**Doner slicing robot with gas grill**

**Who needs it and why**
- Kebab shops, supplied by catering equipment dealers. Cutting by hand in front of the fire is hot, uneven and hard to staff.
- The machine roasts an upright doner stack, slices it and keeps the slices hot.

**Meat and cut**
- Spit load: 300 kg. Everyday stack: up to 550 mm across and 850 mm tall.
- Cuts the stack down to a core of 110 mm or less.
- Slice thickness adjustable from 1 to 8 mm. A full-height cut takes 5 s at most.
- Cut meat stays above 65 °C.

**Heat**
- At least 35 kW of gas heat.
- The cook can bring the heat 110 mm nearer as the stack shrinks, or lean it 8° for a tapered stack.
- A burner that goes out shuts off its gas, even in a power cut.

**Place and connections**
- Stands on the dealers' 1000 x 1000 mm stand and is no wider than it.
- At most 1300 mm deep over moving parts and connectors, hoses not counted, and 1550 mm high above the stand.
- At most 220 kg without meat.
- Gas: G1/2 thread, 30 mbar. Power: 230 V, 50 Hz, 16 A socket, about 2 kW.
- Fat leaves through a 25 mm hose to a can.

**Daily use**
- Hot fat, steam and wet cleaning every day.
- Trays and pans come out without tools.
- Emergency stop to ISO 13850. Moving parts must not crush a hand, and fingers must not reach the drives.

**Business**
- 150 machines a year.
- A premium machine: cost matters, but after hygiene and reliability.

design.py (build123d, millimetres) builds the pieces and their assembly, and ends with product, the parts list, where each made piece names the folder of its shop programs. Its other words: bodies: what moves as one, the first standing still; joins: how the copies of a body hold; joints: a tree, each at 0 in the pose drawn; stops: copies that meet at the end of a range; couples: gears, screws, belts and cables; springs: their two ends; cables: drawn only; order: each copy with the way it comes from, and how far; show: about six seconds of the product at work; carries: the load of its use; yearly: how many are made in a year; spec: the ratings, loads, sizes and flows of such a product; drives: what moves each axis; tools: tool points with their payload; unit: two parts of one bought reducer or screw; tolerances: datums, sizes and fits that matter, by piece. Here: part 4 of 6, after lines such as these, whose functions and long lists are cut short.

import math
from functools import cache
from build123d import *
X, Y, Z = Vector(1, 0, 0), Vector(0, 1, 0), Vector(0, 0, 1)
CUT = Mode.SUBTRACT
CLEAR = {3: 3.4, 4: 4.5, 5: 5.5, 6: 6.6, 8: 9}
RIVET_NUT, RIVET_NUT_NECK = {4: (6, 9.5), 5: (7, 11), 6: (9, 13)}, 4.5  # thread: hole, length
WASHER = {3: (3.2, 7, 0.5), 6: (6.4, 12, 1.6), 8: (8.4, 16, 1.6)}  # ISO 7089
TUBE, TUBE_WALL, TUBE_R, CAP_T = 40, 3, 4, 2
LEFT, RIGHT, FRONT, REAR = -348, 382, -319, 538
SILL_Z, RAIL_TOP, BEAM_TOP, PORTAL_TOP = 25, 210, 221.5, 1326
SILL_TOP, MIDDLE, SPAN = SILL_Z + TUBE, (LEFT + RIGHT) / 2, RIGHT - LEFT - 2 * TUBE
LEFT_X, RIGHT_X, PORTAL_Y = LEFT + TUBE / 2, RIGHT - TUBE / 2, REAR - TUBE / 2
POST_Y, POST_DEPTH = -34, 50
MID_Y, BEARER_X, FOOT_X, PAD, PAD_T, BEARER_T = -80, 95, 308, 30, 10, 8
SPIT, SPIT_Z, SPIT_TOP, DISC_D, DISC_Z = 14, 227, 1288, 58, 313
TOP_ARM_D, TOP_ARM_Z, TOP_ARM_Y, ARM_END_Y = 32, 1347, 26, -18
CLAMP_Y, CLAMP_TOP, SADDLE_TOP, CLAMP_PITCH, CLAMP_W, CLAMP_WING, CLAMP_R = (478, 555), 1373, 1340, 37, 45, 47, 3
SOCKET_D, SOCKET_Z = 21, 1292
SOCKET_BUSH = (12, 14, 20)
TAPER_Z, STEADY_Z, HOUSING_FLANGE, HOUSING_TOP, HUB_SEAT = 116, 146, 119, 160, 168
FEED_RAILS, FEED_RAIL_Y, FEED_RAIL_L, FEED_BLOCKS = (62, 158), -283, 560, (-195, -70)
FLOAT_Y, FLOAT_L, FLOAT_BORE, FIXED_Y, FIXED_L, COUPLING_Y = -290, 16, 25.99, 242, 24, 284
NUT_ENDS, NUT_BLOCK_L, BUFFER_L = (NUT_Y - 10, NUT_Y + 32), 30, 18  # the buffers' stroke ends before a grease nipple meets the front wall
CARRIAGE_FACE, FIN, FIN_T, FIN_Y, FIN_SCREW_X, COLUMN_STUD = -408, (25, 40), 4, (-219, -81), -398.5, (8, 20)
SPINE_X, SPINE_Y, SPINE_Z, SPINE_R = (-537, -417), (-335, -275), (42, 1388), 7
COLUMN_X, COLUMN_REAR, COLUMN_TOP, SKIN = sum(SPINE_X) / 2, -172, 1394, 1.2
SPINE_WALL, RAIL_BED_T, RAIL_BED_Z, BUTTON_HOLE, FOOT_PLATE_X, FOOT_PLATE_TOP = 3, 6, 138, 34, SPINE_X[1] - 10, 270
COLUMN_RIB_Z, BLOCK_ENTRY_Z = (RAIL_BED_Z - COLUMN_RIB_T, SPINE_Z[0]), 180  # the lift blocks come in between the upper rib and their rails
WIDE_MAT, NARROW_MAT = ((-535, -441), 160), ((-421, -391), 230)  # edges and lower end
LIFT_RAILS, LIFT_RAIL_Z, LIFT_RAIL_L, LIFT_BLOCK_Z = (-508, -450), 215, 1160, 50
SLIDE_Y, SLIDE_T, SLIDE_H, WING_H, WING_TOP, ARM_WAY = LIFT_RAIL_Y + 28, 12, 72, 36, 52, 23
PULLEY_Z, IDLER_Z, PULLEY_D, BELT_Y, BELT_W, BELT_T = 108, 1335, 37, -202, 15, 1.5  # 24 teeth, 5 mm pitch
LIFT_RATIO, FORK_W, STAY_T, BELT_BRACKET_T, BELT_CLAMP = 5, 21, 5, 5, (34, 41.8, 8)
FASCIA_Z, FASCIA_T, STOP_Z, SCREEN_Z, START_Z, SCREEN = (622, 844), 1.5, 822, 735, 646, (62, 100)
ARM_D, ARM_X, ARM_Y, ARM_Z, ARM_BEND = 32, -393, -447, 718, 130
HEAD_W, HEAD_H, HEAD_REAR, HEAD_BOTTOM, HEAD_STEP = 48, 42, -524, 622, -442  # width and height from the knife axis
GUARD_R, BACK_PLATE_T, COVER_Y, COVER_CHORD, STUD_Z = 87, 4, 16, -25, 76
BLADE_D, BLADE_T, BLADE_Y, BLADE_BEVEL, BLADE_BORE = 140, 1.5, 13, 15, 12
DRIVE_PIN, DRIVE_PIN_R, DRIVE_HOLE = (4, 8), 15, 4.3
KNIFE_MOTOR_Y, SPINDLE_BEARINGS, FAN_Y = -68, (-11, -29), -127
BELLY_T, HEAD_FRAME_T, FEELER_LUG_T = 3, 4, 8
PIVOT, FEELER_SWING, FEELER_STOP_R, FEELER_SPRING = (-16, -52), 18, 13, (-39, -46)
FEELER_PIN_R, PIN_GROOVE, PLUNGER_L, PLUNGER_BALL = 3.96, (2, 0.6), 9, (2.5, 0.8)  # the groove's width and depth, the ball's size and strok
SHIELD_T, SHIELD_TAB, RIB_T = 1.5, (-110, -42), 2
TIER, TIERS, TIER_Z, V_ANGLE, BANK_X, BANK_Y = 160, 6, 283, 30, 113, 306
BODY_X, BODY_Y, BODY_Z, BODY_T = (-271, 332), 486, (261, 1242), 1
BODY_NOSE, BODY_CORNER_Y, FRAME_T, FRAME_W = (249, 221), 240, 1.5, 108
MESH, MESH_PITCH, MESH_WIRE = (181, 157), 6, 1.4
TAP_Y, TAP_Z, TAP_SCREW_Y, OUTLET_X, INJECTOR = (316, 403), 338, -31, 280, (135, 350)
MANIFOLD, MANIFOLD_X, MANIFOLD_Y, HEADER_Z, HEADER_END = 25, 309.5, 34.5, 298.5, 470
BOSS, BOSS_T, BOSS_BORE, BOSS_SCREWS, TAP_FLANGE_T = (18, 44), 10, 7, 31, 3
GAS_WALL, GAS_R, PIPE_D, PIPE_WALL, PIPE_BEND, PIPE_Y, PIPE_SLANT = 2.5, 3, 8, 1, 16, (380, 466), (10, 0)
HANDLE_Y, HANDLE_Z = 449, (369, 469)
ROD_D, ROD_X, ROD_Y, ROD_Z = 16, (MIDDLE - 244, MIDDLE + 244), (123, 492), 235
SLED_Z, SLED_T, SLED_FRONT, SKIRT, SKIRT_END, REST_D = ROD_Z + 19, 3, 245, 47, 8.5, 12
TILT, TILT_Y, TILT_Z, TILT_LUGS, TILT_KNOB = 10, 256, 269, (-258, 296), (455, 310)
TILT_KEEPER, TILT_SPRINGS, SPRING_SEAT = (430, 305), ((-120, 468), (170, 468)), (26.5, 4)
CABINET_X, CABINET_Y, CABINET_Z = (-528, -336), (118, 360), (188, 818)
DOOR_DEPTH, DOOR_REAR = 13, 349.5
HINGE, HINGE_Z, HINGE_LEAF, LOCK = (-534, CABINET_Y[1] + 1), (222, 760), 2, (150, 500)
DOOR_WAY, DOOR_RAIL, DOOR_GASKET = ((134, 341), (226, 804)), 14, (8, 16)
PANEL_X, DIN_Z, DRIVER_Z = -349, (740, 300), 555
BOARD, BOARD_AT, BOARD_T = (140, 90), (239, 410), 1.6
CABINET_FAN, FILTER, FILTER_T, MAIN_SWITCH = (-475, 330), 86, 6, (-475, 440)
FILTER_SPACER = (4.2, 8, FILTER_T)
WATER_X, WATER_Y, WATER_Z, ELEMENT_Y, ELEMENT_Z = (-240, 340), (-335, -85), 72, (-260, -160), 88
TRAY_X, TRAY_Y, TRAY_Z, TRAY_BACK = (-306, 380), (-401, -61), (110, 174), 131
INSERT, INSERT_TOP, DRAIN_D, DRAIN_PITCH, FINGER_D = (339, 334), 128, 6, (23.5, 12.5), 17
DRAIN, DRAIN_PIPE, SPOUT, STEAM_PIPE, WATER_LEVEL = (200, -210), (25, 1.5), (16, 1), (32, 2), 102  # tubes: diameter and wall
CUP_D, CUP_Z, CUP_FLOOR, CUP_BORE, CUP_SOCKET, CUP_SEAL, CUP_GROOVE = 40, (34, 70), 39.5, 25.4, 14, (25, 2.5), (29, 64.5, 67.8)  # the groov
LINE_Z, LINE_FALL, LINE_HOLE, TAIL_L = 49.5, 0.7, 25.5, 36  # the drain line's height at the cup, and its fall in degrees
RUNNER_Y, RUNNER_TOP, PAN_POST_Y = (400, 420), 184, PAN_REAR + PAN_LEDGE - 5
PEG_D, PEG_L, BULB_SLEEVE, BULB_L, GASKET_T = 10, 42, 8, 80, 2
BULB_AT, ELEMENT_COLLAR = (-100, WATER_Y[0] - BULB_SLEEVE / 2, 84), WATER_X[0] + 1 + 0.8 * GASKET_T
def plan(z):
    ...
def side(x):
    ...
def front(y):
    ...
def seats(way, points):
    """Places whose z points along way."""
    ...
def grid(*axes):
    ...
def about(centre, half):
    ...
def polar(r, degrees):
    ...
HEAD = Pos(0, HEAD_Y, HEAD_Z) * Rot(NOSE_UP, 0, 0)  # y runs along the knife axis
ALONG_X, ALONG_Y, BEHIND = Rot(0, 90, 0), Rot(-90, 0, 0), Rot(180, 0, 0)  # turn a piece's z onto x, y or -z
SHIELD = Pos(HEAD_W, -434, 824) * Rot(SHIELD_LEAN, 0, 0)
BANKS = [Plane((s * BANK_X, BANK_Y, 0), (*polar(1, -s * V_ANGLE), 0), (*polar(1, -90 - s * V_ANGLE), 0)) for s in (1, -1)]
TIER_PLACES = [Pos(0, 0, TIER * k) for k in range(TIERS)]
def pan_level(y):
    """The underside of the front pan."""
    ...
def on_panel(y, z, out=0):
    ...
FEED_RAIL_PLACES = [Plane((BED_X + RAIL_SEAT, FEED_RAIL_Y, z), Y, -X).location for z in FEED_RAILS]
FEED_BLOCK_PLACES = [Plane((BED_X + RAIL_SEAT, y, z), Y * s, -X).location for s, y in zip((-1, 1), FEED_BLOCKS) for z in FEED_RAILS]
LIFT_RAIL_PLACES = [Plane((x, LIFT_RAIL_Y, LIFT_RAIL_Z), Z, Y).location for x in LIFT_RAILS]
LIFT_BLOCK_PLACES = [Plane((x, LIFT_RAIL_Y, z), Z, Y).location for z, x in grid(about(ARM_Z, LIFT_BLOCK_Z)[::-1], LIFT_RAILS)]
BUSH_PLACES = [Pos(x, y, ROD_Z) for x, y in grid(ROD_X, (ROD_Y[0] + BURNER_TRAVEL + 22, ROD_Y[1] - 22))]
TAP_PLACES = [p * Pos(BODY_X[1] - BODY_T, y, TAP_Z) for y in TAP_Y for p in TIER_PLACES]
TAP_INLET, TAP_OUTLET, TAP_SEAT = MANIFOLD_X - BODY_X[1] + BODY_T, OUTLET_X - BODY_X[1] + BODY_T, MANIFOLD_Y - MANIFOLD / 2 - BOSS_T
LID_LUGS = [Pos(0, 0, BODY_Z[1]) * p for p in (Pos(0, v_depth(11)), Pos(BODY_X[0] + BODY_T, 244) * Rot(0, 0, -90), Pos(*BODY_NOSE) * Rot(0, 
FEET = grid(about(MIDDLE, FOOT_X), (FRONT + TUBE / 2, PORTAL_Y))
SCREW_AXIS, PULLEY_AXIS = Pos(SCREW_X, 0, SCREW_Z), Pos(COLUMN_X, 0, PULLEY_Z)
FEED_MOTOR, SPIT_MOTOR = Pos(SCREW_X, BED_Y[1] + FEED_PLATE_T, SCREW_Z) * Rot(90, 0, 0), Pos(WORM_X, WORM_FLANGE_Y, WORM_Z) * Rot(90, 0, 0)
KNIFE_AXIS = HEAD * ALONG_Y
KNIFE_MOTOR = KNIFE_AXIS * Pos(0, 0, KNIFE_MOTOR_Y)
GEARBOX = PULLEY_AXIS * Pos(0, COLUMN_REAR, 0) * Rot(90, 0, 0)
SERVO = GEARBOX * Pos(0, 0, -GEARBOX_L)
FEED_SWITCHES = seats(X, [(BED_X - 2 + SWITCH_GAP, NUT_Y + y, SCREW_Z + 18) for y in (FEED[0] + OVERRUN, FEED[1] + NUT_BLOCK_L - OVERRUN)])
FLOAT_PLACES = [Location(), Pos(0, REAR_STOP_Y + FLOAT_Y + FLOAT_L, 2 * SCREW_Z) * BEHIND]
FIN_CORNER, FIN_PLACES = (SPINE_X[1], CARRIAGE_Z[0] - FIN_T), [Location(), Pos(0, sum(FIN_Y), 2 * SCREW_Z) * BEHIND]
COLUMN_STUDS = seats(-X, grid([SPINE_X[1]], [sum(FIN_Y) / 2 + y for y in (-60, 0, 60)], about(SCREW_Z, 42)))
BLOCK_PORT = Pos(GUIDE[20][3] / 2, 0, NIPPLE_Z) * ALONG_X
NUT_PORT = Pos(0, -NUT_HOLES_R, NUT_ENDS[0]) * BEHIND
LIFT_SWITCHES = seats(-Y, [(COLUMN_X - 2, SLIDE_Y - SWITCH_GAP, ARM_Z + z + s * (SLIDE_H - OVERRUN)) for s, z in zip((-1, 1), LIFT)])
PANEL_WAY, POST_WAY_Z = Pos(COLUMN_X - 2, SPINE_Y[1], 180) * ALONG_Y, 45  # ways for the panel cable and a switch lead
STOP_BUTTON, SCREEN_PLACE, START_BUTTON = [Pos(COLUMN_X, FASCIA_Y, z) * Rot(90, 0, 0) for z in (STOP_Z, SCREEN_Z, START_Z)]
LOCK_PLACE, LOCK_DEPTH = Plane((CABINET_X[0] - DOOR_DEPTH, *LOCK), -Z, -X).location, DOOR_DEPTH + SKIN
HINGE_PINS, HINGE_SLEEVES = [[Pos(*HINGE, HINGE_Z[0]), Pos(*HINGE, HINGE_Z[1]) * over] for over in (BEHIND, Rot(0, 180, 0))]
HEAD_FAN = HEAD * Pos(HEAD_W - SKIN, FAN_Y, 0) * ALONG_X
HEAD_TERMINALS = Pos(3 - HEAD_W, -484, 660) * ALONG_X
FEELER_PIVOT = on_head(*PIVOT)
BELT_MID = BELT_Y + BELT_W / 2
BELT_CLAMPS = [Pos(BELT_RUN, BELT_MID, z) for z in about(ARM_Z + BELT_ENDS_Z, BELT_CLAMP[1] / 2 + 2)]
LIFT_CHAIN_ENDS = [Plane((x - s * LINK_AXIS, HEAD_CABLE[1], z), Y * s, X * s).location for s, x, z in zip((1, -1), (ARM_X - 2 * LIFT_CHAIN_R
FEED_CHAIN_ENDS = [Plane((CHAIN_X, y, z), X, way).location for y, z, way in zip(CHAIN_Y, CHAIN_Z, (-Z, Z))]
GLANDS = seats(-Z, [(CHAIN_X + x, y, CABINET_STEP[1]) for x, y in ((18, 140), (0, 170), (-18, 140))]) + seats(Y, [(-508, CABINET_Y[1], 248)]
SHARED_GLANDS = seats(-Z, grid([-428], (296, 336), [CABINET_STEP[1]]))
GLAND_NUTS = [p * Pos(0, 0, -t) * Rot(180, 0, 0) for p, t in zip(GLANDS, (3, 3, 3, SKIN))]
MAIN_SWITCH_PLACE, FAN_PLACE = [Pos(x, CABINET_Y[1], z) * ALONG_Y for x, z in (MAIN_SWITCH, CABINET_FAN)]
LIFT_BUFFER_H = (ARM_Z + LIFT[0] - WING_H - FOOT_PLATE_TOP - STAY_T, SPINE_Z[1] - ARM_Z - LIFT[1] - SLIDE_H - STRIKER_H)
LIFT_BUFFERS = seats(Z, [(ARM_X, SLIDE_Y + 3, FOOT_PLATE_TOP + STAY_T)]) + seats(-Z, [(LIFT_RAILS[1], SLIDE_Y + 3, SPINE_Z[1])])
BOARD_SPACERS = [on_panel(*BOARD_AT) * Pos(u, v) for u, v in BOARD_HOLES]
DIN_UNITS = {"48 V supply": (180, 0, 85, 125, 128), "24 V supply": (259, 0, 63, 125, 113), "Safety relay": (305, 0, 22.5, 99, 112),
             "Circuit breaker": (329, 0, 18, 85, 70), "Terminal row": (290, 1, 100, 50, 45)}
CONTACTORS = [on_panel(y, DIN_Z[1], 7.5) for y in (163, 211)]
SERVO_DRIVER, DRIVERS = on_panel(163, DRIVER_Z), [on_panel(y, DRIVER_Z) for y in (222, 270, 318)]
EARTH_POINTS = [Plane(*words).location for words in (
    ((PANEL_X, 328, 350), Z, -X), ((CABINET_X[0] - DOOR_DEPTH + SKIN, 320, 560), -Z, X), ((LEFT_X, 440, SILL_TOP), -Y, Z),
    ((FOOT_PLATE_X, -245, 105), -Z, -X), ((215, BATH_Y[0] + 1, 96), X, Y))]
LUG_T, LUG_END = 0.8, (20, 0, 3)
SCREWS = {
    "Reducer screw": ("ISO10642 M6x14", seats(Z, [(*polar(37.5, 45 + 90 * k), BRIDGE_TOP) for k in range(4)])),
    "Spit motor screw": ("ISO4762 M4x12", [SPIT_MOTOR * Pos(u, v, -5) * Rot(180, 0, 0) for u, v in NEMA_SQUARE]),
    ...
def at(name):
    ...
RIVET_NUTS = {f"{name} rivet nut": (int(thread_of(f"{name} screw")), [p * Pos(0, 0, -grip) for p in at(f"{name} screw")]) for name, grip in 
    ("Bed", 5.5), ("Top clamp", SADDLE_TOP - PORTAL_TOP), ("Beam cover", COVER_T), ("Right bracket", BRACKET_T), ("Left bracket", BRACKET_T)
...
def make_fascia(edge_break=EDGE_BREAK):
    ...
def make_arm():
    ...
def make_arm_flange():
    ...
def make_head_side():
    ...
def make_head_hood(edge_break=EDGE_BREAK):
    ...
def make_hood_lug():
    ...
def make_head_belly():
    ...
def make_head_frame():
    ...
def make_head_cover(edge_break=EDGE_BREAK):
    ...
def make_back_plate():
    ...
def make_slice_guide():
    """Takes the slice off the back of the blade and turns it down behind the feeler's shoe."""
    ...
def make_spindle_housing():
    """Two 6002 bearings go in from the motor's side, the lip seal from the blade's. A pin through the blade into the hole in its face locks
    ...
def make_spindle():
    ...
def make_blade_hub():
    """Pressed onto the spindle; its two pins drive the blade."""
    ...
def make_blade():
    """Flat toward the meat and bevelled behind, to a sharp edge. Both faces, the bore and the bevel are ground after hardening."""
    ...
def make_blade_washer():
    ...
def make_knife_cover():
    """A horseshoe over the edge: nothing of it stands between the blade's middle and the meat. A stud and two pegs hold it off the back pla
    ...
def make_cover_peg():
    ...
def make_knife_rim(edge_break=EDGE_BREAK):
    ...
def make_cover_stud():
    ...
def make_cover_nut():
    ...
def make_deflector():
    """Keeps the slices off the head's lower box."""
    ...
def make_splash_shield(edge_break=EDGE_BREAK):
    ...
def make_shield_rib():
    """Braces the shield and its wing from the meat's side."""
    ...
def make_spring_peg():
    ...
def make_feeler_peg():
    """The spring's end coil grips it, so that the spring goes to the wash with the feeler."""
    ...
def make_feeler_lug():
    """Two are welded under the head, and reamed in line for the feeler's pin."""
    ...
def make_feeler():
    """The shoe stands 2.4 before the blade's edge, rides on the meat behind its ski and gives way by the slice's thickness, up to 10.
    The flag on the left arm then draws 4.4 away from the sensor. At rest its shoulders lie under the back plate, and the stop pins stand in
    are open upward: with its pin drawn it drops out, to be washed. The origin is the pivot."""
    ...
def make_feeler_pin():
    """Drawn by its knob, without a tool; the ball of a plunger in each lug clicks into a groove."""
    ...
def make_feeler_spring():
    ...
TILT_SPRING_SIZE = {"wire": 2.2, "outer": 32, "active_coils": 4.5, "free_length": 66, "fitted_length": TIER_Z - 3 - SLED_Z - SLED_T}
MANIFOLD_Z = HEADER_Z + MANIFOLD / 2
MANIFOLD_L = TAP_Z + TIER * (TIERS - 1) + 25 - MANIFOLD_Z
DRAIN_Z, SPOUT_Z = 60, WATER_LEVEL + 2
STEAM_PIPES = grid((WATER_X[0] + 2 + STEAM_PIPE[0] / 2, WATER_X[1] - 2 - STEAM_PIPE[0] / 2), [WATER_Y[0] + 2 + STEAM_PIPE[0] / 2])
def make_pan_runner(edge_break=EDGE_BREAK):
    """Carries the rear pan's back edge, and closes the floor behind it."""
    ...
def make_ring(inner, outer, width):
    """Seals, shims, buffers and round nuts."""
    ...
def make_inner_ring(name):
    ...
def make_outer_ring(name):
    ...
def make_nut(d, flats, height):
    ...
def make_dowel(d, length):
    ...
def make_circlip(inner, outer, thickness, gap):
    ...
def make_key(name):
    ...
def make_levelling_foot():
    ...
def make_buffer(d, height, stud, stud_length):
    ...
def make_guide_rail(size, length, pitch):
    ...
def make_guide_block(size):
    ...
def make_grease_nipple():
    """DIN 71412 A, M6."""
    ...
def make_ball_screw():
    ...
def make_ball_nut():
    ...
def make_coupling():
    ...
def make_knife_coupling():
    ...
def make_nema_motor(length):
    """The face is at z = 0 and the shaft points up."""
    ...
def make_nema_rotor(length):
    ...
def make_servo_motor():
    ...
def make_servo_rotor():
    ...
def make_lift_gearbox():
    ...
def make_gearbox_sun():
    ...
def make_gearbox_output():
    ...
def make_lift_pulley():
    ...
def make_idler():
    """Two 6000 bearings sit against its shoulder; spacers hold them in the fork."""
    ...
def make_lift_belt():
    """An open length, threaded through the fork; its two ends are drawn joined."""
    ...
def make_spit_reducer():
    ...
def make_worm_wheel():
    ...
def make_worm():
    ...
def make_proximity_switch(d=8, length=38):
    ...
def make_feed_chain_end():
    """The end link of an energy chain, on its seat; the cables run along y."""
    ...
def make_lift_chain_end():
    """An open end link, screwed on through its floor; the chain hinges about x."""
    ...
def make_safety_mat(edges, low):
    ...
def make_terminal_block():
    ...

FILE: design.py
def make_fan(size, depth, pitch, hole):
    """The mounting face is at z = 0."""
    with BuildPart() as fan:
        prism(plan(-depth), rectangle(about(0, size / 2), about(0, size / 2), 4), depth)
        barrel(size - 3, -depth, 0, mode=CUT)
        barrel(0.42 * size, -depth, -1)
        for k in range(7):
            with Locations(Rot(0, 0, 360 * k / 7) * Pos(0.34 * size, 0, -depth / 2) * Rot(35, 0, 0)):
                Box(0.31 * size, 0.2 * size, 1)
        bore(seats(Z, grid(about(0, pitch / 2), about(0, pitch / 2), [0])), hole, depth)
    return fan.part


def make_filter_mat():
    with BuildPart() as mat:
        prism(plan(0), rectangle(about(0, FILTER / 2), about(0, FILTER / 2), 5), FILTER_T)
        bore(inside(FAN_PLACE, "Cabinet fan screw"), FILTER_SPACER[1], FILTER_T + 2)
    return mat.part


def make_panel_unit(head_d, head_h, thread, depth, socket=0, cap=0):
    """A round head in front of the panel, at z = 0, and a threaded body behind it."""
    with BuildPart() as unit:
        turned([(0, -depth), (thread / 2, -depth), (thread / 2, 0), (head_d / 2, 0), (head_d / 2, head_h - 0.8), (head_d / 2 - 0.8, head_h), (0, head_h)])
        if socket:
            barrel(socket, -10, head_h, mode=CUT)
        if cap:  # a button or lens, sunk in its ring
            barrel(cap + 1, head_h - 1, head_h, mode=CUT)
            barrel(cap, head_h - 1, head_h - 0.3)
    return unit.part


def make_stop_mushroom():
    with BuildPart() as button:
        turned([(0, -6), (7.95, -6), (7.95, 18), (14.5, 18), (16, 42, 2), (0, 43)])
    return button.part


def make_touch_screen():
    with BuildPart() as screen:
        block(about(0, SCREEN[0] / 2), about(0, SCREEN[1] / 2), (0, 0.8))
        block(about(0, SCREEN[0] / 2 - 1), about(0, SCREEN[1] / 2 - 1), (-30, 0))
        for v in (-30, 30):  # sprung clips
            half = SCREEN[0] / 2 - 1
            prism(front(v + 5), outline([(-half - 0.5, -FASCIA_T), (half + 0.5, -FASCIA_T), (half, -6), (-half, -6)]), 10)
    return screen.part


@cache
def make_bush_block():
    with BuildPart() as bush:
        block((-25, 25), (-22, 22), (-13.5, 19))
        block((-14, 14), (-22, 22), (-19.5, 0))
        barrel(ROD_D + 0.12, -22, 22, ALONG_Y, CUT)
        bore(seats(Z, grid((-18, 18), (-17, 17), [19])), 5, 12)
    return bush.part


def make_plunger_body():
    with BuildPart() as body:
        barrel(12, -9, 0)
        hexagon(14, 0, 8)
        barrel(6.05, -9, 8, mode=CUT)
    return body.part


def make_plunger_pin():
    with BuildPart() as pin:
        turned([(0, -20), (2.2, -20), (3, -19), (3, 8), (8, 8), (8, 18), (13, 21), (13, 25), (14, 25), (14, 32, 2), (0, 33)])
    return pin.part


@cache
def make_ball_plunger():
    (d, stroke), length = PLUNGER_BALL, PLUNGER_L
    with BuildPart() as plunger:
        barrel(4, -length, 0)
        with Locations((0, 0, stroke - d / 2)):
            Sphere(d / 2)
        hexagon(2, -length, 2 - length, CUT)
    return plunger.part


def make_tilt_knob():
    with BuildPart() as knob:
        turned([(0, -15), (4, -15), (4, 0), (10, 0), (10, 12), (20, 15), (20, 25, 3), (0, 25)])
        bore([Pos(*polar(24, 60 * k), 25) for k in range(6)], 14, 13)
    return knob.part


def make_tilt_keeper():
    """DIN 923, M6 x 4."""
    with BuildPart() as screw:
        turned([(0, -9), (2.3, -9), (3, -8.3), (3, 0), (4, 0), (4, 4), (6.5, 4), (6.5, 7.1, 0.5), (0, 7.1)])
        block((-7, 7), (-0.8, 0.8), (5.5, 7.1), CUT)
    return screw.part


def burner(bank, hand):
    """A steel box behind a ported ceramic plaque, with its injector toward the back."""
    with BuildPart() as box:
        middle, face = TIER_Z + 71, bank.offset(-FRAME_T)
        prism(face, rectangle((-88, 88), about(middle, 68), 4), -42)
        prism(face, rectangle((-60, 60), (middle, TIER_Z + 155.5)), -7)
        inlet = Pos(hand * INJECTOR[0], 0, TAP_Z) * ALONG_Y
        barrel(16, INJECTOR[1] - 13, INJECTOR[1] + 6, inlet)
        prism(face.offset(-12), rectangle((-86, 86), about(middle, 66), 3), -28, CUT)
        barrel(PIPE_D, INJECTOR[1], INJECTOR[1] + 6, inlet, CUT)
        barrel(4, INJECTOR[1] - 20, INJECTOR[1], inlet, CUT)
        bore([face.location * Pos(u, middle + v) for u, v in grid((-60, -30, 0, 30, 60), (-39, 0, 39))], 2.5, 13)
        bore([face.location * Pos(u, TIER_Z + 150) for u in (-42, 42)], 4, 7)
    return box.part


@cache
def make_right_burner():
    return burner(BANKS[0], 1)


@cache
def make_left_burner():
    return burner(BANKS[1], -1)


@cache
def make_mesh():
    columns, rows, gap = int(MESH[0] / MESH_PITCH), int(MESH[1] / MESH_PITCH) - 2, MESH_PITCH - MESH_WIRE
    openings = [Pos(MESH_PITCH * (i - (columns - 1) / 2), 4.5 + MESH_PITCH * j) * Wire.make_rect(gap, gap) for i, j in grid(range(columns), range(rows))]
    eyes = [Pos(u, 149) * Wire.make_circle(CLEAR[4] / 2) for u in (-42, 42)]
    with BuildPart() as mesh:
        add(Solid.extrude(Face(rectangle(about(0, MESH[0] / 2), (0, MESH[1])).wire(), openings + eyes), Z), clean=False)
    return mesh.part


TAP_SEAL, TAP_GROOVE = (8, 1.5), (7.9, 12.1, 1.15)


@cache
def make_gas_tap():
    """The flange is at x = 0; inlet and outlet point toward +y."""
    with BuildPart() as tap:
        barrel(22, TAP_OUTLET - 8, -2, ALONG_X)
        block((-6, 0), (TAP_SCREW_Y - 6, 11), (-8, 8))
        inlet, (inner, outer, depth) = Pos(TAP_INLET, 0, 0) * ALONG_Y, TAP_GROOVE
        block(about(TAP_INLET, BOSS[0] / 2), (TAP_SEAT - TAP_FLANGE_T, TAP_SEAT), about(0, BOSS[1] / 2 - 2))
        barrel(outer, TAP_SEAT - depth, TAP_SEAT, inlet, CUT)
        barrel(inner, 0, TAP_SEAT, inlet)
        barrel(BOSS_BORE - 0.2, 0, TAP_SEAT + 2, inlet)
        bore(inside(TAP_PLACES[0], "Tap flange screw")[:2], CLEAR[4], TAP_FLANGE_T)
        barrel(14, 0, 22, Pos(TAP_OUTLET, 0, 0) * ALONG_Y)
        barrel(12.04, TAP_OUTLET + 6, -8, ALONG_X, CUT)
        barrel(8.04, TAP_OUTLET - 3, 0, ALONG_X, CUT)
        barrel(4, 0, MANIFOLD_Y, inlet, CUT)
        barrel(4, 0, 22, Pos(TAP_OUTLET, 0, 0) * ALONG_Y, CUT)
        barrel(PIPE_D, 16, 22, Pos(TAP_OUTLET, 0, 0) * ALONG_Y, CUT)
        barrel(4, -6, 0, Pos(0, TAP_SCREW_Y, 0) * ALONG_X, CUT)
    return tap.part


@cache
def make_tap_seal():
    with BuildPart() as ring:
        Torus(sum(TAP_SEAL) / 2, TAP_SEAL[1] / 2)
    return ring.part


@cache
def make_tap_plug():
    """A quarter turn brings its side port round to the inlet."""
    with BuildPart() as plug:
        barrel(12, TAP_OUTLET + 6.05, -8.05, ALONG_X)
        barrel(8, -9, 17, ALONG_X)
        block((5, 17), (3, 5), (-5, 5), CUT)
        barrel(4, TAP_OUTLET, TAP_INLET + 3, ALONG_X, CUT)
        barrel(4, -7, 0, Pos(TAP_INLET, 0, 0), CUT)
    return plug.part


@cache
def make_gas_knob():
    with BuildPart() as knob:
        turned([(0, 4), (8, 4), (8, 8), (21, 8), (21, 4), (23, 4), (22, 21, 1.5), (18, 21), (12, 19), (0, 19)])
        prism(front(3), rectangle((-16, 16), (17, 39), 2), 6)
        with BuildSketch(plan(4)):
            Circle(4)
            with Locations((0, 4)):
                Rectangle(10, 2, mode=CUT)
        extrude(amount=13, mode=CUT)
        barrel(8, 4, 5, mode=CUT)
    return knob.part


def make_handle():
    with BuildPart() as handle:
        half = (HANDLE_Z[1] - HANDLE_Z[0]) / 2
        prism(front(9), outline([(0, -half - 9), (48, -half - 9, 14), (48, half + 9, 14), (0, half + 9), (0, half - 9), (33, half - 9, 6), (33, 9 - half, 6), (0, 9 - half)]), 18)
        fillet([e for f in handle.faces().filter_by(Axis.Y) for e in f.edges() if e.center().X > 1], 3)
        bore(seats(-X, [(0, 0, z) for z in about(0, half)]), 6, 14)
    return handle.part


def make_thermostat():
    with BuildPart() as thermostat:
        block((-20, 20), (-20, 20), (-26, -1))
        barrel(10, -1, 5)
        barrel(6.05, -20, 5, mode=CUT)
    return thermostat.part


def make_thermostat_shaft():
    with BuildPart() as shaft:
        barrel(6, -19.95, 17)
    return shaft.part


def make_bath_dial():
    with BuildPart() as dial:
        turned([(9, 1), (26, 1), (26, 4), (16, 8), (13, 25, 1.5), (11, 25), (11, 24.5), (10.5, 24.5), (10.5, 25), (0, 25), (0, 17), (3, 17), (3, 6), (9, 6)])
        prism(front(0.5), outline([(19, 6.3), (26, 3.5), (26, 8), (19, 8)]), 1, CUT)  # the pointer
        bore([Pos(*polar(19.5, 45 * k), 25) for k in range(8)], 11, 16)
    return dial.part


def make_bath_element():
    with BuildPart() as element:
        y0, y1 = ELEMENT_Y
        with BuildLine() as path:
            FilletPolyline((WATER_X[0] - 22, y0, ELEMENT_Z), (WATER_X[1] - 70, y0, ELEMENT_Z), (WATER_X[1] - 70, y1, ELEMENT_Z), (WATER_X[0] - 22, y1, ELEMENT_Z), radius=40)
        with BuildSketch(side(WATER_X[0] - 22)):
            with Locations((y0, ELEMENT_Z)):
                Circle(4)
        sweep(path=path.wire())
        for y in ELEMENT_Y:
            barrel(12, WATER_X[0] - 10, ELEMENT_COLLAR, Pos(0, y, ELEMENT_Z) * ALONG_X)
            barrel(19, ELEMENT_COLLAR, ELEMENT_COLLAR + 4, Pos(0, y, ELEMENT_Z) * ALONG_X)
    return element.part


def make_drain_seal():
    with BuildPart() as ring:
        Torus(sum(CUP_SEAL) / 2, CUP_SEAL[1] / 2)
    return ring.part


def make_hose_tail():
    """For a 25 hose and its clip; the hose drops behind the bench into a fat can."""
    with BuildPart() as tail:
        r = DRAIN_PIPE[0] / 2
        barbs = [p for z in (TAIL_L - 24, TAIL_L - 16, TAIL_L - 8) for p in ((r - 0.5, z), (r + 0.7, z))]
        turned([(r - DRAIN_PIPE[1], 0), (r, 0), *barbs, (r - 0.5, TAIL_L), (r - DRAIN_PIPE[1], TAIL_L)])
    return tail.part


@cache
def make_grommet(inner, hole, wall):
    with BuildPart() as grommet:
        r, lip = hole / 2, 0.58 * hole
        turned([(inner / 2, -3), (r, -3), (lip, -2), (lip, 0), (r, 0), (r, wall), (lip, wall), (lip, wall + 2), (r, wall + 3), (inner / 2, wall + 3)])
    return grommet.part


@cache
def make_gland(m):
    with BuildPart() as gland:
        r = m / 2
        turned([(r - 3, -9), (r, -9), (r, 0), (r + 1, 0), (r + 1, 14, 3), (r - 3, 14)])
        hexagon(1.2 * m, 0, 4)
        barrel(m - 6, -9, 14, mode=CUT)
    return gland.part


@cache
def make_din_rail():
    """EN 60715, 35 x 7.5."""
    with BuildPart() as rail:
        prism(side(-101), folded([(-17.5, 6.5), (-13.5, 6.5), (-13.5, 0), (13.5, 0), (13.5, 6.5), (17.5, 6.5)], 1, 0.5), 202)
        bore([Pos(u, 0, 1) for u in (-89, 89)], CLEAR[4], 1)
    return rail.part


@cache
def make_din_unit(width, height, depth):
    """The rail's face is at z = 0."""
    with BuildPart() as unit:
        block(about(0, width / 2), about(0, height / 2), (-3, depth - 15))
        block(about(0, width / 2), about(0, height / 2 - 12), (0, depth))
        block(about(0, width / 2), (-17.5, 17.5), (-1, 0), CUT)
        block(about(0, width / 2), (-17, 17), (-3, 0), CUT)
    return unit.part


def din_unit(name):
    y, row, *size = DIN_UNITS[name]
    return on_panel(y, DIN_Z[row], 7.5) * make_din_unit(*size)


@cache
def make_driver(width, height, depth):
    with BuildPart() as driver:
        block(about(0, width / 2), about(0, height / 2 + 11), (0, 2))
        block(about(0, width / 2), about(0, height / 2), (0, depth - 10))
        for v in about(0, height / 4):  # plug-in terminal strips
            block((-5, 5), about(v, height / 5), (0, depth))
        for u in (-0.4, -0.25):
            block(about(u * width, 1.2), about(0, height / 2), (4, depth), CUT)
        bore([Pos(0, v, 2) for v in about(0, height / 2 + 6)], CLEAR[4], 2)
    return driver.part


@cache
def make_board_spacer():
    with BuildPart() as spacer:
        turned([(1.5, 0), (2.1, 0), (2.1, 12), (1.5, 12)])
    return spacer.part


@cache
def make_rivet_nut(m):
    """Head and set bulge are left off."""
    hole, length = RIVET_NUT[m]
    with BuildPart() as nut:
        turned([(hole / 2 - 0.5, 0), (hole / 2, 0), (hole / 2, -length), (m / 2, -length), (m / 2, -RIVET_NUT_NECK), (hole / 2 - 0.5, -RIVET_NUT_NECK)])
    return nut.part


def rivet_nuts(name):
    return all_of(name, make_rivet_nut(RIVET_NUTS[name][0]))


@cache
def make_column_stud():
    with BuildPart() as stud:
        d, length = COLUMN_STUD
        turned([(0, 0), (d / 2 + 0.5, 0), (d / 2 + 0.5, 1.5), (d / 2, 1.5), (d / 2, length - 0.8), (d / 2 - 0.8, length), (0, length)])
    return stud.part


@cache
def make_earth_stud():
    with BuildPart() as stud:
        turned([(0, 0), (3.25, 0), (3.25, LUG_T), (2.5, LUG_T), (2.5, 11.5), (2, 12), (0, 12)])
    return stud.part


@cache
def make_earth_lug():
    with BuildPart() as lug:
        barrel(10, LUG_T, 2 * LUG_T)
        block((0, LUG_END[0]), (-2, 2), (LUG_T, 2 * LUG_T))
        barrel(4, 10, LUG_END[0], Pos(0, 0, LUG_END[2]) * ALONG_X)
        barrel(5.3, 0, 2 * LUG_T, mode=CUT)
    return lug.part


@cache
def make_belt_clamp():
    """One for each end of the belt, with eight teeth in mesh. Its teeth, like the belt's and the pulleys', are left off."""
    width, length, thickness = BELT_CLAMP
    with BuildPart() as clamp:
        block((-thickness, 0), about(0, width / 2), about(0, length / 2))
        bore(inside(BELT_CLAMPS[0], "Belt clamp screw")[:4], CLEAR[5], thickness)
    return clamp.part


def make_lock_nut():
    with BuildPart() as nut:
        barrel(17, 0, 1)
        hexagon(19, 1, 8)
        barrel(12, 0, 8, mode=CUT)
    return nut.part


def make_shaft_seal(shaft, outer, width):
    """As moulded: the rim is 0.2 over its bore, the lip 0.6 under its shaft."""
    with BuildPart() as seal:
        r = shaft / 2
        turned([(r + 1, 0), (outer / 2 + 0.1, 0), (outer / 2 + 0.1, width), (r + 1.5, width), (r - 0.3, 1.5)])
    return seal.part


def make_main_switch():
    with BuildPart() as switch:
        block((-24, 24), (-24, 24), (0, 6))
        barrel(22, -45, 0)
        barrel(30, 6, 12)
        block((-4, 4), (-20, 20), (12, 28))
    return switch.part


@cache
def make_hinge_pin():
    with BuildPart() as half:
        turned([(0, -30), (5, -26), (5, 0), (2.95, 0), (2.95, 18), (0, 18)])
        block((0, 25), about(0, HINGE_LEAF / 2), (-25, -1))
        bore(inside(HINGE_PINS[0], "Hinge screw")[:2], CLEAR[4], HINGE_LEAF)
    return half.part


@cache
def make_hinge_sleeve():
    with BuildPart() as half:
        turned([(3, 0), (5, 0), (5, 26), (0, 30), (0, 19), (3, 19)])
        block((-2, 2), (DOOR_REAR - HINGE[1], -4), (1, 25))
    return half.part


def make_lock_barrel():
    with BuildPart() as plug:
        barrel(9.95, -LOCK_DEPTH, 4)
        block((-3, 3), (-3, 3), (-LOCK_DEPTH - 1.8, 0))
        barrel(16, 4, 11)
        block((-4, 4), (-4, 4), (5, 11), CUT)  # for an 8 square key
        barrel(4, -LOCK_DEPTH - 2, -LOCK_DEPTH + 6, mode=CUT)
    return plug.part


def make_lock_cam():
    """Its bent leading edge draws the door onto the gasket."""
    with BuildPart() as cam:
        prism(plan(0), rectangle((-8, 8), (-8, 26), 4), 2)
        prism(front(22), outline([(-8, 0), (-8, 2), (-18, -2), (-18, -4)]), 12)
        block((-3.05, 3.05), (-3.05, 3.05), (0, 2), CUT)
    return cam.part


def make_door_gasket():
    """Drawn at its free thickness; the shut door squeezes it by a quarter."""
    with BuildPart() as gasket:
        (width, thickness), ((y0, y1), (z0, z1)), face = DOOR_GASKET, DOOR_WAY, side(CABINET_X[0] - DOOR_DEPTH + SKIN)
        ys, zs = (y0 - 4, y1 - 2), (z0 - 3, z1 + 3)
        prism(face, rectangle((ys[0] - width, ys[1] + width), (zs[0] - width, zs[1] + width)), thickness)
        prism(face, rectangle(ys, zs), thickness, CUT)
    return gasket.part


def make_mains_plug():
    """CEE 7/7."""
    with BuildPart() as plug:
        turned([(0, 0), (7, 0), (9, 18), (18.5, 28), (18.5, 52), (0, 52)])
        for u in (-9.5, 9.5):
            barrel(4.8, 52, 71, Pos(u, 0))
    return plug.part


# ---------------------------------------------------------------- places of repeated pieces

SILL_MID = SILL_Z + TUBE / 2
CABINET_BEARER_PITCH = at("Cabinet screw")[1].position.Y - at("Cabinet screw")[0].position.Y
IDLER = Pos(COLUMN_X, BELT_MID, IDLER_Z) * ALONG_Y
STUD = HEAD * Pos(0, COVER_Y, STUD_Z) * Rot(90, 0, 0)
MAINS_PLUG = Pos(-520, 470, 18.5) * ALONG_Y
STEPPER_L, KNIFE_MOTOR_L = 100, 95
BODY_MID_Z = sum(BODY_Z) / 2 + 0.5
PLACES = {
    "Tube cap": [Pos(x, y, SILL_MID) * ALONG_Y for x, y in grid((LEFT_X, RIGHT_X), (FRONT, REAR - CAP_T))],
    "Bearer": [Pos(x, MID_Y + TUBE / 2, SILL_MID) for x in about(0, BEARER_X)],
    "Portal leg": [Pos(LEFT_X, PORTAL_Y, SILL_TOP) * Rot(0, 0, 180), Pos(RIGHT_X, PORTAL_Y, SILL_TOP)],
    "Left post": [Pos(LEFT_X, y, SILL_TOP) for y in (FRONT + TUBE / 2 + CAP_T, POST_Y)],
    "Post grommet": [Pos(LEFT_X, y, SILL_TOP + POST_WAY_Z) * ALONG_Y for y in (POST_Y - TUBE / 2, POST_Y + TUBE / 2 - TUBE_WALL)],
    "Foot pad": [Pos(x, y, SILL_Z - PAD_T) for x, y in FEET],
    "Levelling foot": [Pos(x, y) for x, y in FEET],
    "Cabinet bearer": [Pos(0, y, 0) for y in (0, CABINET_BEARER_PITCH)],
    "Pan peg": [Pos(x, POST_Y, pan_level(POST_Y) - PEG_D / 2) * ALONG_X for x in (LEFT + TUBE, RIGHT - TUBE - PEG_L)],
    "Pan post": [Pos(x, PAN_POST_Y, SILL_TOP) for x in about(0, BEARER_X)],
    "Feed rail": FEED_RAIL_PLACES, "Feed block": FEED_BLOCK_PLACES, "Lift rail": LIFT_RAIL_PLACES, "Lift block": LIFT_BLOCK_PLACES,
    "Column rib": [Pos(0, 0, z) for z in COLUMN_RIB_Z],
    "Feed switch": FEED_SWITCHES, "Lift switch": LIFT_SWITCHES, "Floating block": FLOAT_PLACES, "Feed fin": FIN_PLACES,
    "Column stud": COLUMN_STUDS, "Column washer": (washers := [Pos(FOOT_PLATE_X - SPINE_X[1], 0, 0) * p for p in COLUMN_STUDS]), "Column nut": [p * Pos(0, 0, WASHER[8][2]) for p in washers],
    "Grease nipple": [p * BLOCK_PORT for p in FEED_BLOCK_PLACES] + [SCREW_AXIS * ALONG_Y * NUT_PORT],
    "Feed buffer": [p * SCREW_AXIS * ALONG_Y * Pos(0, 0, FLOAT_Y + FLOAT_L) for p in FLOAT_PLACES],
    "Feed switch nut": seats(X, [(LEFT, p.position.Y, p.position.Z) for p in FEED_SWITCHES]),
    "Lift switch nut": seats(Y, [(p.position.X, SPINE_Y[1], p.position.Z) for p in LIFT_SWITCHES]),
    "Thrust bearing inner": (thrust := [SCREW_AXIS * ALONG_Y * Pos(0, 0, FIXED_Y + FIXED_L - z) for z in (16, 8)]), "Thrust bearing outer": thrust,
    "Idler bearing inner": (idler := [IDLER * Pos(0, 0, z) for z in (-8, 0)]), "Idler bearing outer": idler,
    "Idler spacer": [IDLER * Pos(0, 0, z) for z in (-10.5, 8)],
    "Spindle bearing inner": (spindle := [KNIFE_AXIS * Pos(0, 0, z) for z in SPINDLE_BEARINGS]), "Spindle bearing outer": spindle,
    "Hood lug": (hood := [p * Pos(0, 0, -WASHER[3][2]) for p in at("Hood screw")]), "Hood washer": hood,
    "Rod washer": [p * Pos(0, 0, -WASHER[6][2]) for p in at("Rod screw")],
    "Drive pin": [KNIFE_AXIS * Pos(u, 0, BLADE_Y + BLADE_T - 0.1 - DRIVE_PIN[1]) for u in about(0, DRIVE_PIN_R)],
    "Belt clamp": BELT_CLAMPS, "Feed chain end": FEED_CHAIN_ENDS, "Lift chain end": LIFT_CHAIN_ENDS,
    "Head fan nut": [p * Pos(0, 0, -SKIN - 15) * BEHIND for p in at("Head fan screw")],
    "Cabinet fan nut": [p * Pos(0, 0, -2 - FILTER_T - SKIN - 25) * BEHIND for p in at("Cabinet fan screw")],
    "Cover peg": [HEAD * Pos(x, 0, -14) * ALONG_Y for x in about(0, 76.5)],
    "Feeler lug": [HEAD * Pos(x, 0, 0) for x in (-HEAD_W, HEAD_W - FEELER_LUG_T)],
    "Feeler stop pin": [HEAD * p for s in (-1, 1) for p in seats(X * s, [(s * (HEAD_W - FEELER_LUG_T), PIVOT[0] - FEELER_STOP_R, PIVOT[1])])],
    "Feeler plunger": [HEAD * Pos(x, PIVOT[0], PIVOT[1] - FEELER_PIN_R - 0.3) for x in about(0, HEAD_W - FEELER_LUG_T / 2)],
    "Shield rib": [SHIELD * Pos(0, 0, z) for z in (SHIELD_TAB[0] + 1, SHIELD_TAB[1] - 1 - RIB_T)],

    "Right ear": (ears := [Pos(0, y, 0) for y in (ROD_Y[0], ROD_Y[1] + 3)]), "Left ear": ears,
    "Guide rod": [Pos(x, ROD_Y[0], ROD_Z) * ALONG_Y for x in ROD_X],
    "Bush block": BUSH_PLACES,
    "Carriage lug": (lugs := [Pos(x, TILT_Y, TILT_Z) for x in TILT_LUGS]), "Body lug": [Pos(6.3, 0, 0) * p for p in lugs], "Tilt pin": [p * ALONG_X for p in lugs],
    "Burner rest": [Pos(x, BODY_Y - 12, SLED_Z + SLED_T) for x in (-150, 200)],
    "Tilt spring": (springs := [Pos(*p, SLED_Z + SLED_T) for p in TILT_SPRINGS]),
    "Spring seat": springs + [Pos(0, 0, TILT_SPRING_SIZE["fitted_length"] - SPRING_SEAT[1]) * p for p in springs],
    "Lid lug": LID_LUGS,
    "Burner frame": [b.location for b in BANKS],
    "Heat wing": [b.location * Pos(0, BODY_MID_Z, 0) * Rot(0, 0, a) for b, a in zip(BANKS, (0, 180))],
    "Drip hook": [b.location for b in BANKS],
    "Heat baffle": [Pos(x, BODY_Y, 325) for x in (-115, 150)],
    "Manifold": [Pos(MANIFOLD_X, y + MANIFOLD_Y, MANIFOLD_Z) for y in TAP_Y],
    "Manifold cap": [Pos(MANIFOLD_X, y + MANIFOLD_Y, MANIFOLD_Z + MANIFOLD_L) for y in TAP_Y],
    "Tap boss": (pads := [p * Pos(TAP_INLET, TAP_SEAT, 0) * Rot(90, 0, 0) for p in TAP_PLACES]), "Tap seal": [p * Pos(0, 0, TAP_GROOVE[2] / 2) for p in pads],
    "Short gas pipe": (pipes := [p * Pos(0, 0, TAP_Z) for p in TIER_PLACES]), "Long gas pipe": pipes,
    "Right burner": TIER_PLACES, "Left burner": TIER_PLACES,
    "Mesh": [t * b.location * Pos(0, TIER_Z + 1, 0) for b in BANKS for t in TIER_PLACES],
    "Gas tap": TAP_PLACES, "Tap plug": TAP_PLACES, "Gas knob": [p * ALONG_X for p in TAP_PLACES],
    "Tray insert": [Pos(x, sum(TRAY_Y) / 2, INSERT_TOP) for x in about(sum(TRAY_X) / 2, INSERT[0] / 2 + 0.3)],
    "Tray side": [Pos(x, 0, 0) for x in (TRAY_X[0], TRAY_X[1] - 1)], "Steam pipe": [Pos(*p, SPOUT_Z) for p in STEAM_PIPES],
    "Element nut": seats(-X, [(WATER_X[0], y, ELEMENT_Z) for y in ELEMENT_Y]),
    "Element gasket": seats(X, [(WATER_X[0] + 1 - 0.1 * GASKET_T, y, ELEMENT_Z) for y in ELEMENT_Y]),
    "Earth stud": EARTH_POINTS, "Earth lug": EARTH_POINTS, "Earth nut": [p * Pos(0, 0, 2 * LUG_T) for p in EARTH_POINTS],
    "Filter spacer": [p * Pos(0, 0, -FILTER_T - 2) for p in at("Cabinet fan screw")],
    "Cable gland": GLANDS, "Gland nut": GLAND_NUTS, "Shared gland": SHARED_GLANDS, "Shared gland nut": [p * Pos(0, 0, -3) * BEHIND for p in SHARED_GLANDS],
    "Door rail": [Pos(0, 0, z) for z in (DOOR_WAY[1][0] - DOOR_RAIL, DOOR_WAY[1][1])],
    "DIN rail": [on_panel(BOARD_AT[0], z) for z in DIN_Z], "Contactor": CONTACTORS, "Stepper driver": DRIVERS[:2], "Board spacer": [p * Pos(0, 0, -2) for p in BOARD_SPACERS],
    "Hinge pin": HINGE_PINS, "Hinge sleeve": HINGE_SLEEVES,
    **{name: places for name, (_, places) in {**SCREWS, **RIVET_NUTS}.items()},
}


def all_of(name, piece):
    return [p * piece for p in PLACES[name]]


if __name__ == "__main__":
    assembly = Compound(children=[
        Location() * make_right_sill(),  # Right sill-1
        Location() * make_left_sill(),  # Left sill-1
        *all_of("Tube cap", make_tube_cap()),  # Tube cap
        Location() * make_foot_tube(),  # Foot tube-1
        Location() * make_mid_tube(),  # Mid tube-1
        Location() * make_rear_tube(),  # Rear tube-1
        Pos(MIDDLE, PORTAL_Y, RAIL_TOP - TUBE / 2) * make_upper_tube(),  # Upper tube-1
        *all_of("Bearer", make_bearer()),  # Bearer
        *all_of("Portal leg", make_portal_leg()),  # Portal leg
        Location() * make_portal_bar(),  # Portal bar-1
        Location() * make_right_post(),  # Right post-1
        Location() * make_right_rail(),  # Right rail-1
        *all_of("Left post", make_left_post()),  # Left post
        *all_of("Post grommet", make_grommet(6, 10, TUBE_WALL)),  # Post grommet
        Location() * make_left_rail(),  # Left rail-1
        *all_of("Foot pad", make_foot_pad()),  # Foot pad
        *all_of("Levelling foot", make_levelling_foot()),  # Levelling foot
        *all_of("Cabinet bearer", make_cabinet_bearer()),  # Cabinet bearer
        *all_of("Pan peg", make_pan_peg()),  # Pan peg
        *all_of("Pan post", make_pan_post()),  # Pan post
        Location() * make_pan_runner(),  # Pan runner-1
        Location() * make_spit_bridge(),  # Spit bridge-1
        Location() * make_spit_reducer(),  # Spit reducer-1
        Location() * make_worm_wheel(),  # Worm wheel-1
        SPIT_MOTOR * make_worm(),  # Worm-1
        SPIT_MOTOR * make_nema_motor(STEPPER_L),  # Spit motor-1
        SPIT_MOTOR * make_nema_rotor(STEPPER_L),  # Spit motor rotor-1
        Location() * make_spit_housing(),  # Spit housing-1
        Location() * make_spit_shaft(),  # Spit shaft-1
        Location() * make_key("Reducer key"),  # Reducer key-1
        Location() * make_key("Hub key"),  # Hub key-1
        Pos(0, 0, TAPER_Z) * make_inner_ring("32006"),  # Taper bearing inner-1
        Pos(0, 0, TAPER_Z) * make_outer_ring("32006"),  # Taper bearing outer-1
        Pos(0, 0, STEADY_Z) * make_inner_ring("6006"),  # Steady bearing inner-1
        Pos(0, 0, STEADY_Z) * make_outer_ring("6006"),  # Steady bearing outer-1
        Location() * make_seal_cap(),  # Seal cap-1
        Pos(0, 0, HOUSING_TOP + 0.5) * make_shaft_seal(30, 40, 5),  # Spit seal-1
        Location() * make_hub(),  # Hub-1
        Location() * make_spit_foot(),  # Spit foot-1
        Pos(0, 0, SPIT_Z) * make_spit_bar(),  # Spit bar-1
        Pos(0, 0, DISC_Z) * make_spit_disc(),  # Spit disc-1
        Pos(0, 0, SPIT_TOP) * make_spit_tip(),  # Spit tip-1
        Location() * make_top_clamp(),  # Top clamp-1
        Pos(0, TOP_ARM_Y, TOP_ARM_Z) * ALONG_Y * make_top_arm(),  # Top arm-1
        Pos(0, 0, TOP_ARM_Z) * ALONG_Y * make_top_arm_end(),  # Top arm end-1
        Pos(0, CLAMP_Y[1] - CAP_T, TOP_ARM_Z) * ALONG_Y * make_top_arm_cap(),  # Top arm cap-1
        Pos(0, 0, SOCKET_Z) * make_spit_socket(),  # Spit socket-1
        Pos(0, 0, SOCKET_Z) * make_ring(*SOCKET_BUSH),  # Socket bush-1
        Location() * make_feed_bed(),  # Feed bed-1
        *all_of("Feed rail", make_guide_rail(20, FEED_RAIL_L, 60)),  # Feed rail
        *all_of("Feed block", make_guide_block(20)),  # Feed block
        Location() * make_feed_carriage(),  # Feed carriage-1
        *all_of("Feed fin", make_feed_fin()),  # Feed fin
        *all_of("Column stud", make_column_stud()),  # Column stud
        *all_of("Column washer", make_ring(*WASHER[8])),  # Column washer
        *all_of("Column nut", make_nut(8, 13, 6.8)),  # Column nut
        *all_of("Grease nipple", make_grease_nipple()),  # Grease nipple
        SCREW_AXIS * ALONG_Y * make_ball_screw(),  # Ball screw-1
        SCREW_AXIS * ALONG_Y * make_ball_nut(),  # Ball nut-1
        Location() * make_nut_block(),  # Nut block-1
        Location() * make_fixed_block(),  # Fixed block-1
        Location() * make_bearing_cover(),  # Bearing cover-1
        *all_of("Floating block", make_floating_block()),  # Floating block
        *all_of("Thrust bearing inner", make_inner_ring("7001")),  # Thrust bearing inner
        *all_of("Thrust bearing outer", make_outer_ring("7001")),  # Thrust bearing outer
        SCREW_AXIS * ALONG_Y * Pos(0, 0, FLOAT_Y + 4) * make_inner_ring("6000"),  # Floating bearing inner-1
        SCREW_AXIS * ALONG_Y * Pos(0, 0, FLOAT_Y + 4) * make_outer_ring("6000"),  # Floating bearing outer-1
        SCREW_AXIS * ALONG_Y * Pos(0, 0, FIXED_Y + FIXED_L) * make_lock_nut(),  # Screw lock nut-1
        *all_of("Feed buffer", make_ring(17, 29, BUFFER_L)),  # Feed buffer
        SCREW_AXIS * ALONG_Y * Pos(0, 0, COUPLING_Y) * make_coupling(),  # Feed coupling-1
        Location() * make_feed_motor_plate(),  # Feed motor plate-1
        Location() * make_feed_end(),  # Feed end-1
        Location() * make_feed_floor(),  # Feed floor-1
        FEED_MOTOR * make_nema_motor(STEPPER_L),  # Feed motor-1
        FEED_MOTOR * make_nema_rotor(STEPPER_L),  # Feed motor rotor-1
        *all_of("Feed switch", make_proximity_switch()),  # Feed switch
        *all_of("Feed switch nut", make_nut(8, 13, 4)),  # Feed switch nut
        Location() * make_beam_cover(),  # Beam cover-1
        Location() * make_beam_front(),  # Beam front-1
        Location() * make_feed_cover(),  # Feed cover-1
        Location() * make_spine(),  # Spine-1
        Location() * make_rail_bed(),  # Rail bed-1
        PANEL_WAY * Pos(0, 0, -RAIL_BED_T) * make_grommet(10, 16, RAIL_BED_T),  # Column grommet-1
        Location() * make_column_foot(),  # Column foot-1
        *all_of("Column rib", make_column_rib()),  # Column rib
        Location() * make_head_plate(),  # Head plate-1
        Location() * make_guard_stay(),  # Guard stay-1
        Location() * make_slot_baffle(),  # Slot baffle-1
        Location() * make_cable_rail(),  # Cable rail-1
        Location() * make_cable_tray(),  # Cable tray-1
        *all_of("Feed chain end", make_feed_chain_end()),  # Feed chain end
        *all_of("Lift chain end", make_lift_chain_end()),  # Lift chain end
        Location() * make_chain_lug(),  # Chain lug-1
        *all_of("Lift rail", make_guide_rail(15, LIFT_RAIL_L, 60)),  # Lift rail
        *all_of("Lift block", make_guide_block(15)),  # Lift block
        *all_of("Lift switch", make_proximity_switch()),  # Lift switch
        *all_of("Lift switch nut", make_nut(8, 13, 4)),  # Lift switch nut
        LIFT_BUFFERS[0] * make_buffer(16, LIFT_BUFFER_H[0], 5, 6),  # Lower lift buffer-1
        LIFT_BUFFERS[1] * make_buffer(20, LIFT_BUFFER_H[1], 6, 6),  # Upper lift buffer-1
        Location() * make_lift_motor_plate(),  # Lift motor plate-1
        GEARBOX * make_lift_gearbox(),  # Lift gearbox-1
        GEARBOX * make_gearbox_sun(),  # Lift gearbox sun-1
        GEARBOX * make_gearbox_output(),  # Lift gearbox output-1
        SERVO * make_servo_motor(),  # Lift motor-1
        SERVO * make_servo_rotor(),  # Lift motor rotor-1
        Pos(COLUMN_X, BELT_MID, PULLEY_Z) * ALONG_Y * make_lift_pulley(),  # Lift pulley-1
        Pos(COLUMN_X, BELT_MID, PULLEY_Z) * Rot(90, 0, 0) * make_lift_belt(),  # Lift belt-1
        Location() * make_idler_yoke(),  # Idler yoke-1
        IDLER * make_idler(),  # Idler-1
        *all_of("Idler bearing inner", make_inner_ring("6000")),  # Idler bearing inner
        *all_of("Idler bearing outer", make_outer_ring("6000")),  # Idler bearing outer
        *all_of("Idler spacer", make_ring(10.1, 14, 2.5)),  # Idler spacer
        IDLER * Pos(0, 0, -17.5) * make_dowel(10, 35),  # Idler pin-1
        Location() * make_lift_carriage(),  # Lift carriage-1
        Location() * make_belt_bracket(),  # Belt bracket-1
        *all_of("Belt clamp", make_belt_clamp()),  # Belt clamp
        Location() * make_column_shell(),  # Column shell-1
        Location() * make_lift_motor_cover(),  # Lift motor cover-1
        Location() * make_slot_cover(),  # Slot cover-1
        Location() * make_column_cap(),  # Column cap-1
        Pos(0, COLUMN_REAR + SKIN, 0) * make_safety_mat(*WIDE_MAT),  # Wide safety mat-1
        Pos(0, COLUMN_REAR + 2 * SKIN, 0) * make_safety_mat(*NARROW_MAT),  # Narrow safety mat-1
        Location() * make_fascia(),  # Fascia-1
        STOP_BUTTON * make_panel_unit(30, 14, 22, 44, 16),  # Stop button-1
        STOP_BUTTON * make_stop_mushroom(),  # Stop mushroom-1
        STOP_BUTTON * Pos(0, 0, -FASCIA_T) * BEHIND * make_nut(22, 27, 5),  # Stop button nut-1
        SCREEN_PLACE * make_touch_screen(),  # Touch screen-1
        START_BUTTON * make_panel_unit(22, 2.5, 19, 32, cap=15),  # Start button-1
        START_BUTTON * Pos(0, 0, -FASCIA_T) * BEHIND * make_nut(19, 23, 3),  # Start button nut-1
        Location() * make_arm(),  # Arm-1
        Location() * make_arm_flange(),  # Arm flange-1
        Pos(ARM_X, SLIDE_Y, ARM_Z) * ALONG_Y * make_grommet(20, ARM_WAY, SLIDE_T),  # Arm grommet-1
        Location() * make_head_side(),  # Head side-1
        HEAD_TERMINALS * make_terminal_block(),  # Head terminals-1
        Location() * make_head_hood(),  # Head hood-1
        *all_of("Hood lug", make_hood_lug()),  # Hood lug
        *all_of("Hood washer", make_ring(*WASHER[3])),  # Hood washer
        Location() * make_head_belly(),  # Head belly-1
        Location() * make_head_frame(),  # Head frame-1
        Location() * make_head_cover(),  # Head cover-1
        HEAD_FAN * make_fan(60, 15, 50, 3.5),  # Head fan-1
        *all_of("Head fan nut", make_nut(3, 5.5, 2.4)),  # Head fan nut
        HEAD * make_back_plate(),  # Back plate-1
        HEAD * make_slice_guide(),  # Slice guide-1
        KNIFE_AXIS * make_spindle_housing(),  # Spindle housing-1
        KNIFE_AXIS * make_spindle(),  # Spindle-1
        *all_of("Spindle bearing inner", make_inner_ring("6002")),  # Spindle bearing inner
        *all_of("Spindle bearing outer", make_outer_ring("6002")),  # Spindle bearing outer
        KNIFE_AXIS * Pos(0, 0, SPINDLE_BEARINGS[1] - 1.2) * make_circlip(27.5, 33.7, 1.2, 6),  # Spindle circlip-1
        KNIFE_AXIS * make_shaft_seal(15, 24, 5),  # Spindle seal-1
        KNIFE_AXIS * make_knife_coupling(),  # Knife coupling-1
        KNIFE_MOTOR * make_nema_motor(KNIFE_MOTOR_L),  # Knife motor-1
        KNIFE_MOTOR * make_nema_rotor(KNIFE_MOTOR_L),  # Knife motor rotor-1
        KNIFE_AXIS * make_blade_hub(),  # Blade hub-1
        *all_of("Drive pin", make_dowel(*DRIVE_PIN)),  # Drive pin
        KNIFE_AXIS * Pos(0, 0, BLADE_Y) * make_blade(),  # Blade-1
        KNIFE_AXIS * Pos(0, 0, BLADE_Y + BLADE_T) * make_blade_washer(),  # Blade washer-1
        HEAD * make_knife_cover(),  # Knife cover-1
        HEAD * make_knife_rim(),  # Knife rim-1
        STUD * make_cover_stud(),  # Cover stud-1
        *all_of("Cover peg", make_cover_peg()),  # Cover peg
        STUD * Pos(0, 0, COVER_Y + BACK_PLATE_T) * make_cover_nut(),  # Cover nut-1
        Location() * make_deflector(),  # Deflector-1
        SHIELD * make_splash_shield(),  # Splash shield-1
        *all_of("Shield rib", make_shield_rib()),  # Shield rib
        *all_of("Feeler lug", make_feeler_lug()),  # Feeler lug
        Pos(FEELER_PIVOT) * make_feeler(),  # Feeler-1
        Pos(FEELER_PIVOT - X * (HEAD_W + 2.5)) * ALONG_X * make_feeler_pin(),  # Feeler pin-1
        *all_of("Feeler plunger", make_ball_plunger()),  # Feeler plunger
        *all_of("Feeler stop pin", make_dowel(4, 12)),  # Feeler stop pin
        HEAD * Pos(*FEELER_SPRING, PIVOT[1] - 10) * make_feeler_spring(),  # Feeler spring-1
        HEAD * Pos(*FEELER_SPRING, -HEAD_H) * BEHIND * make_spring_peg(),  # Spring peg-1
        HEAD * Pos(*FEELER_SPRING, PIVOT[1] - 10) * make_feeler_peg(),  # Feeler peg-1
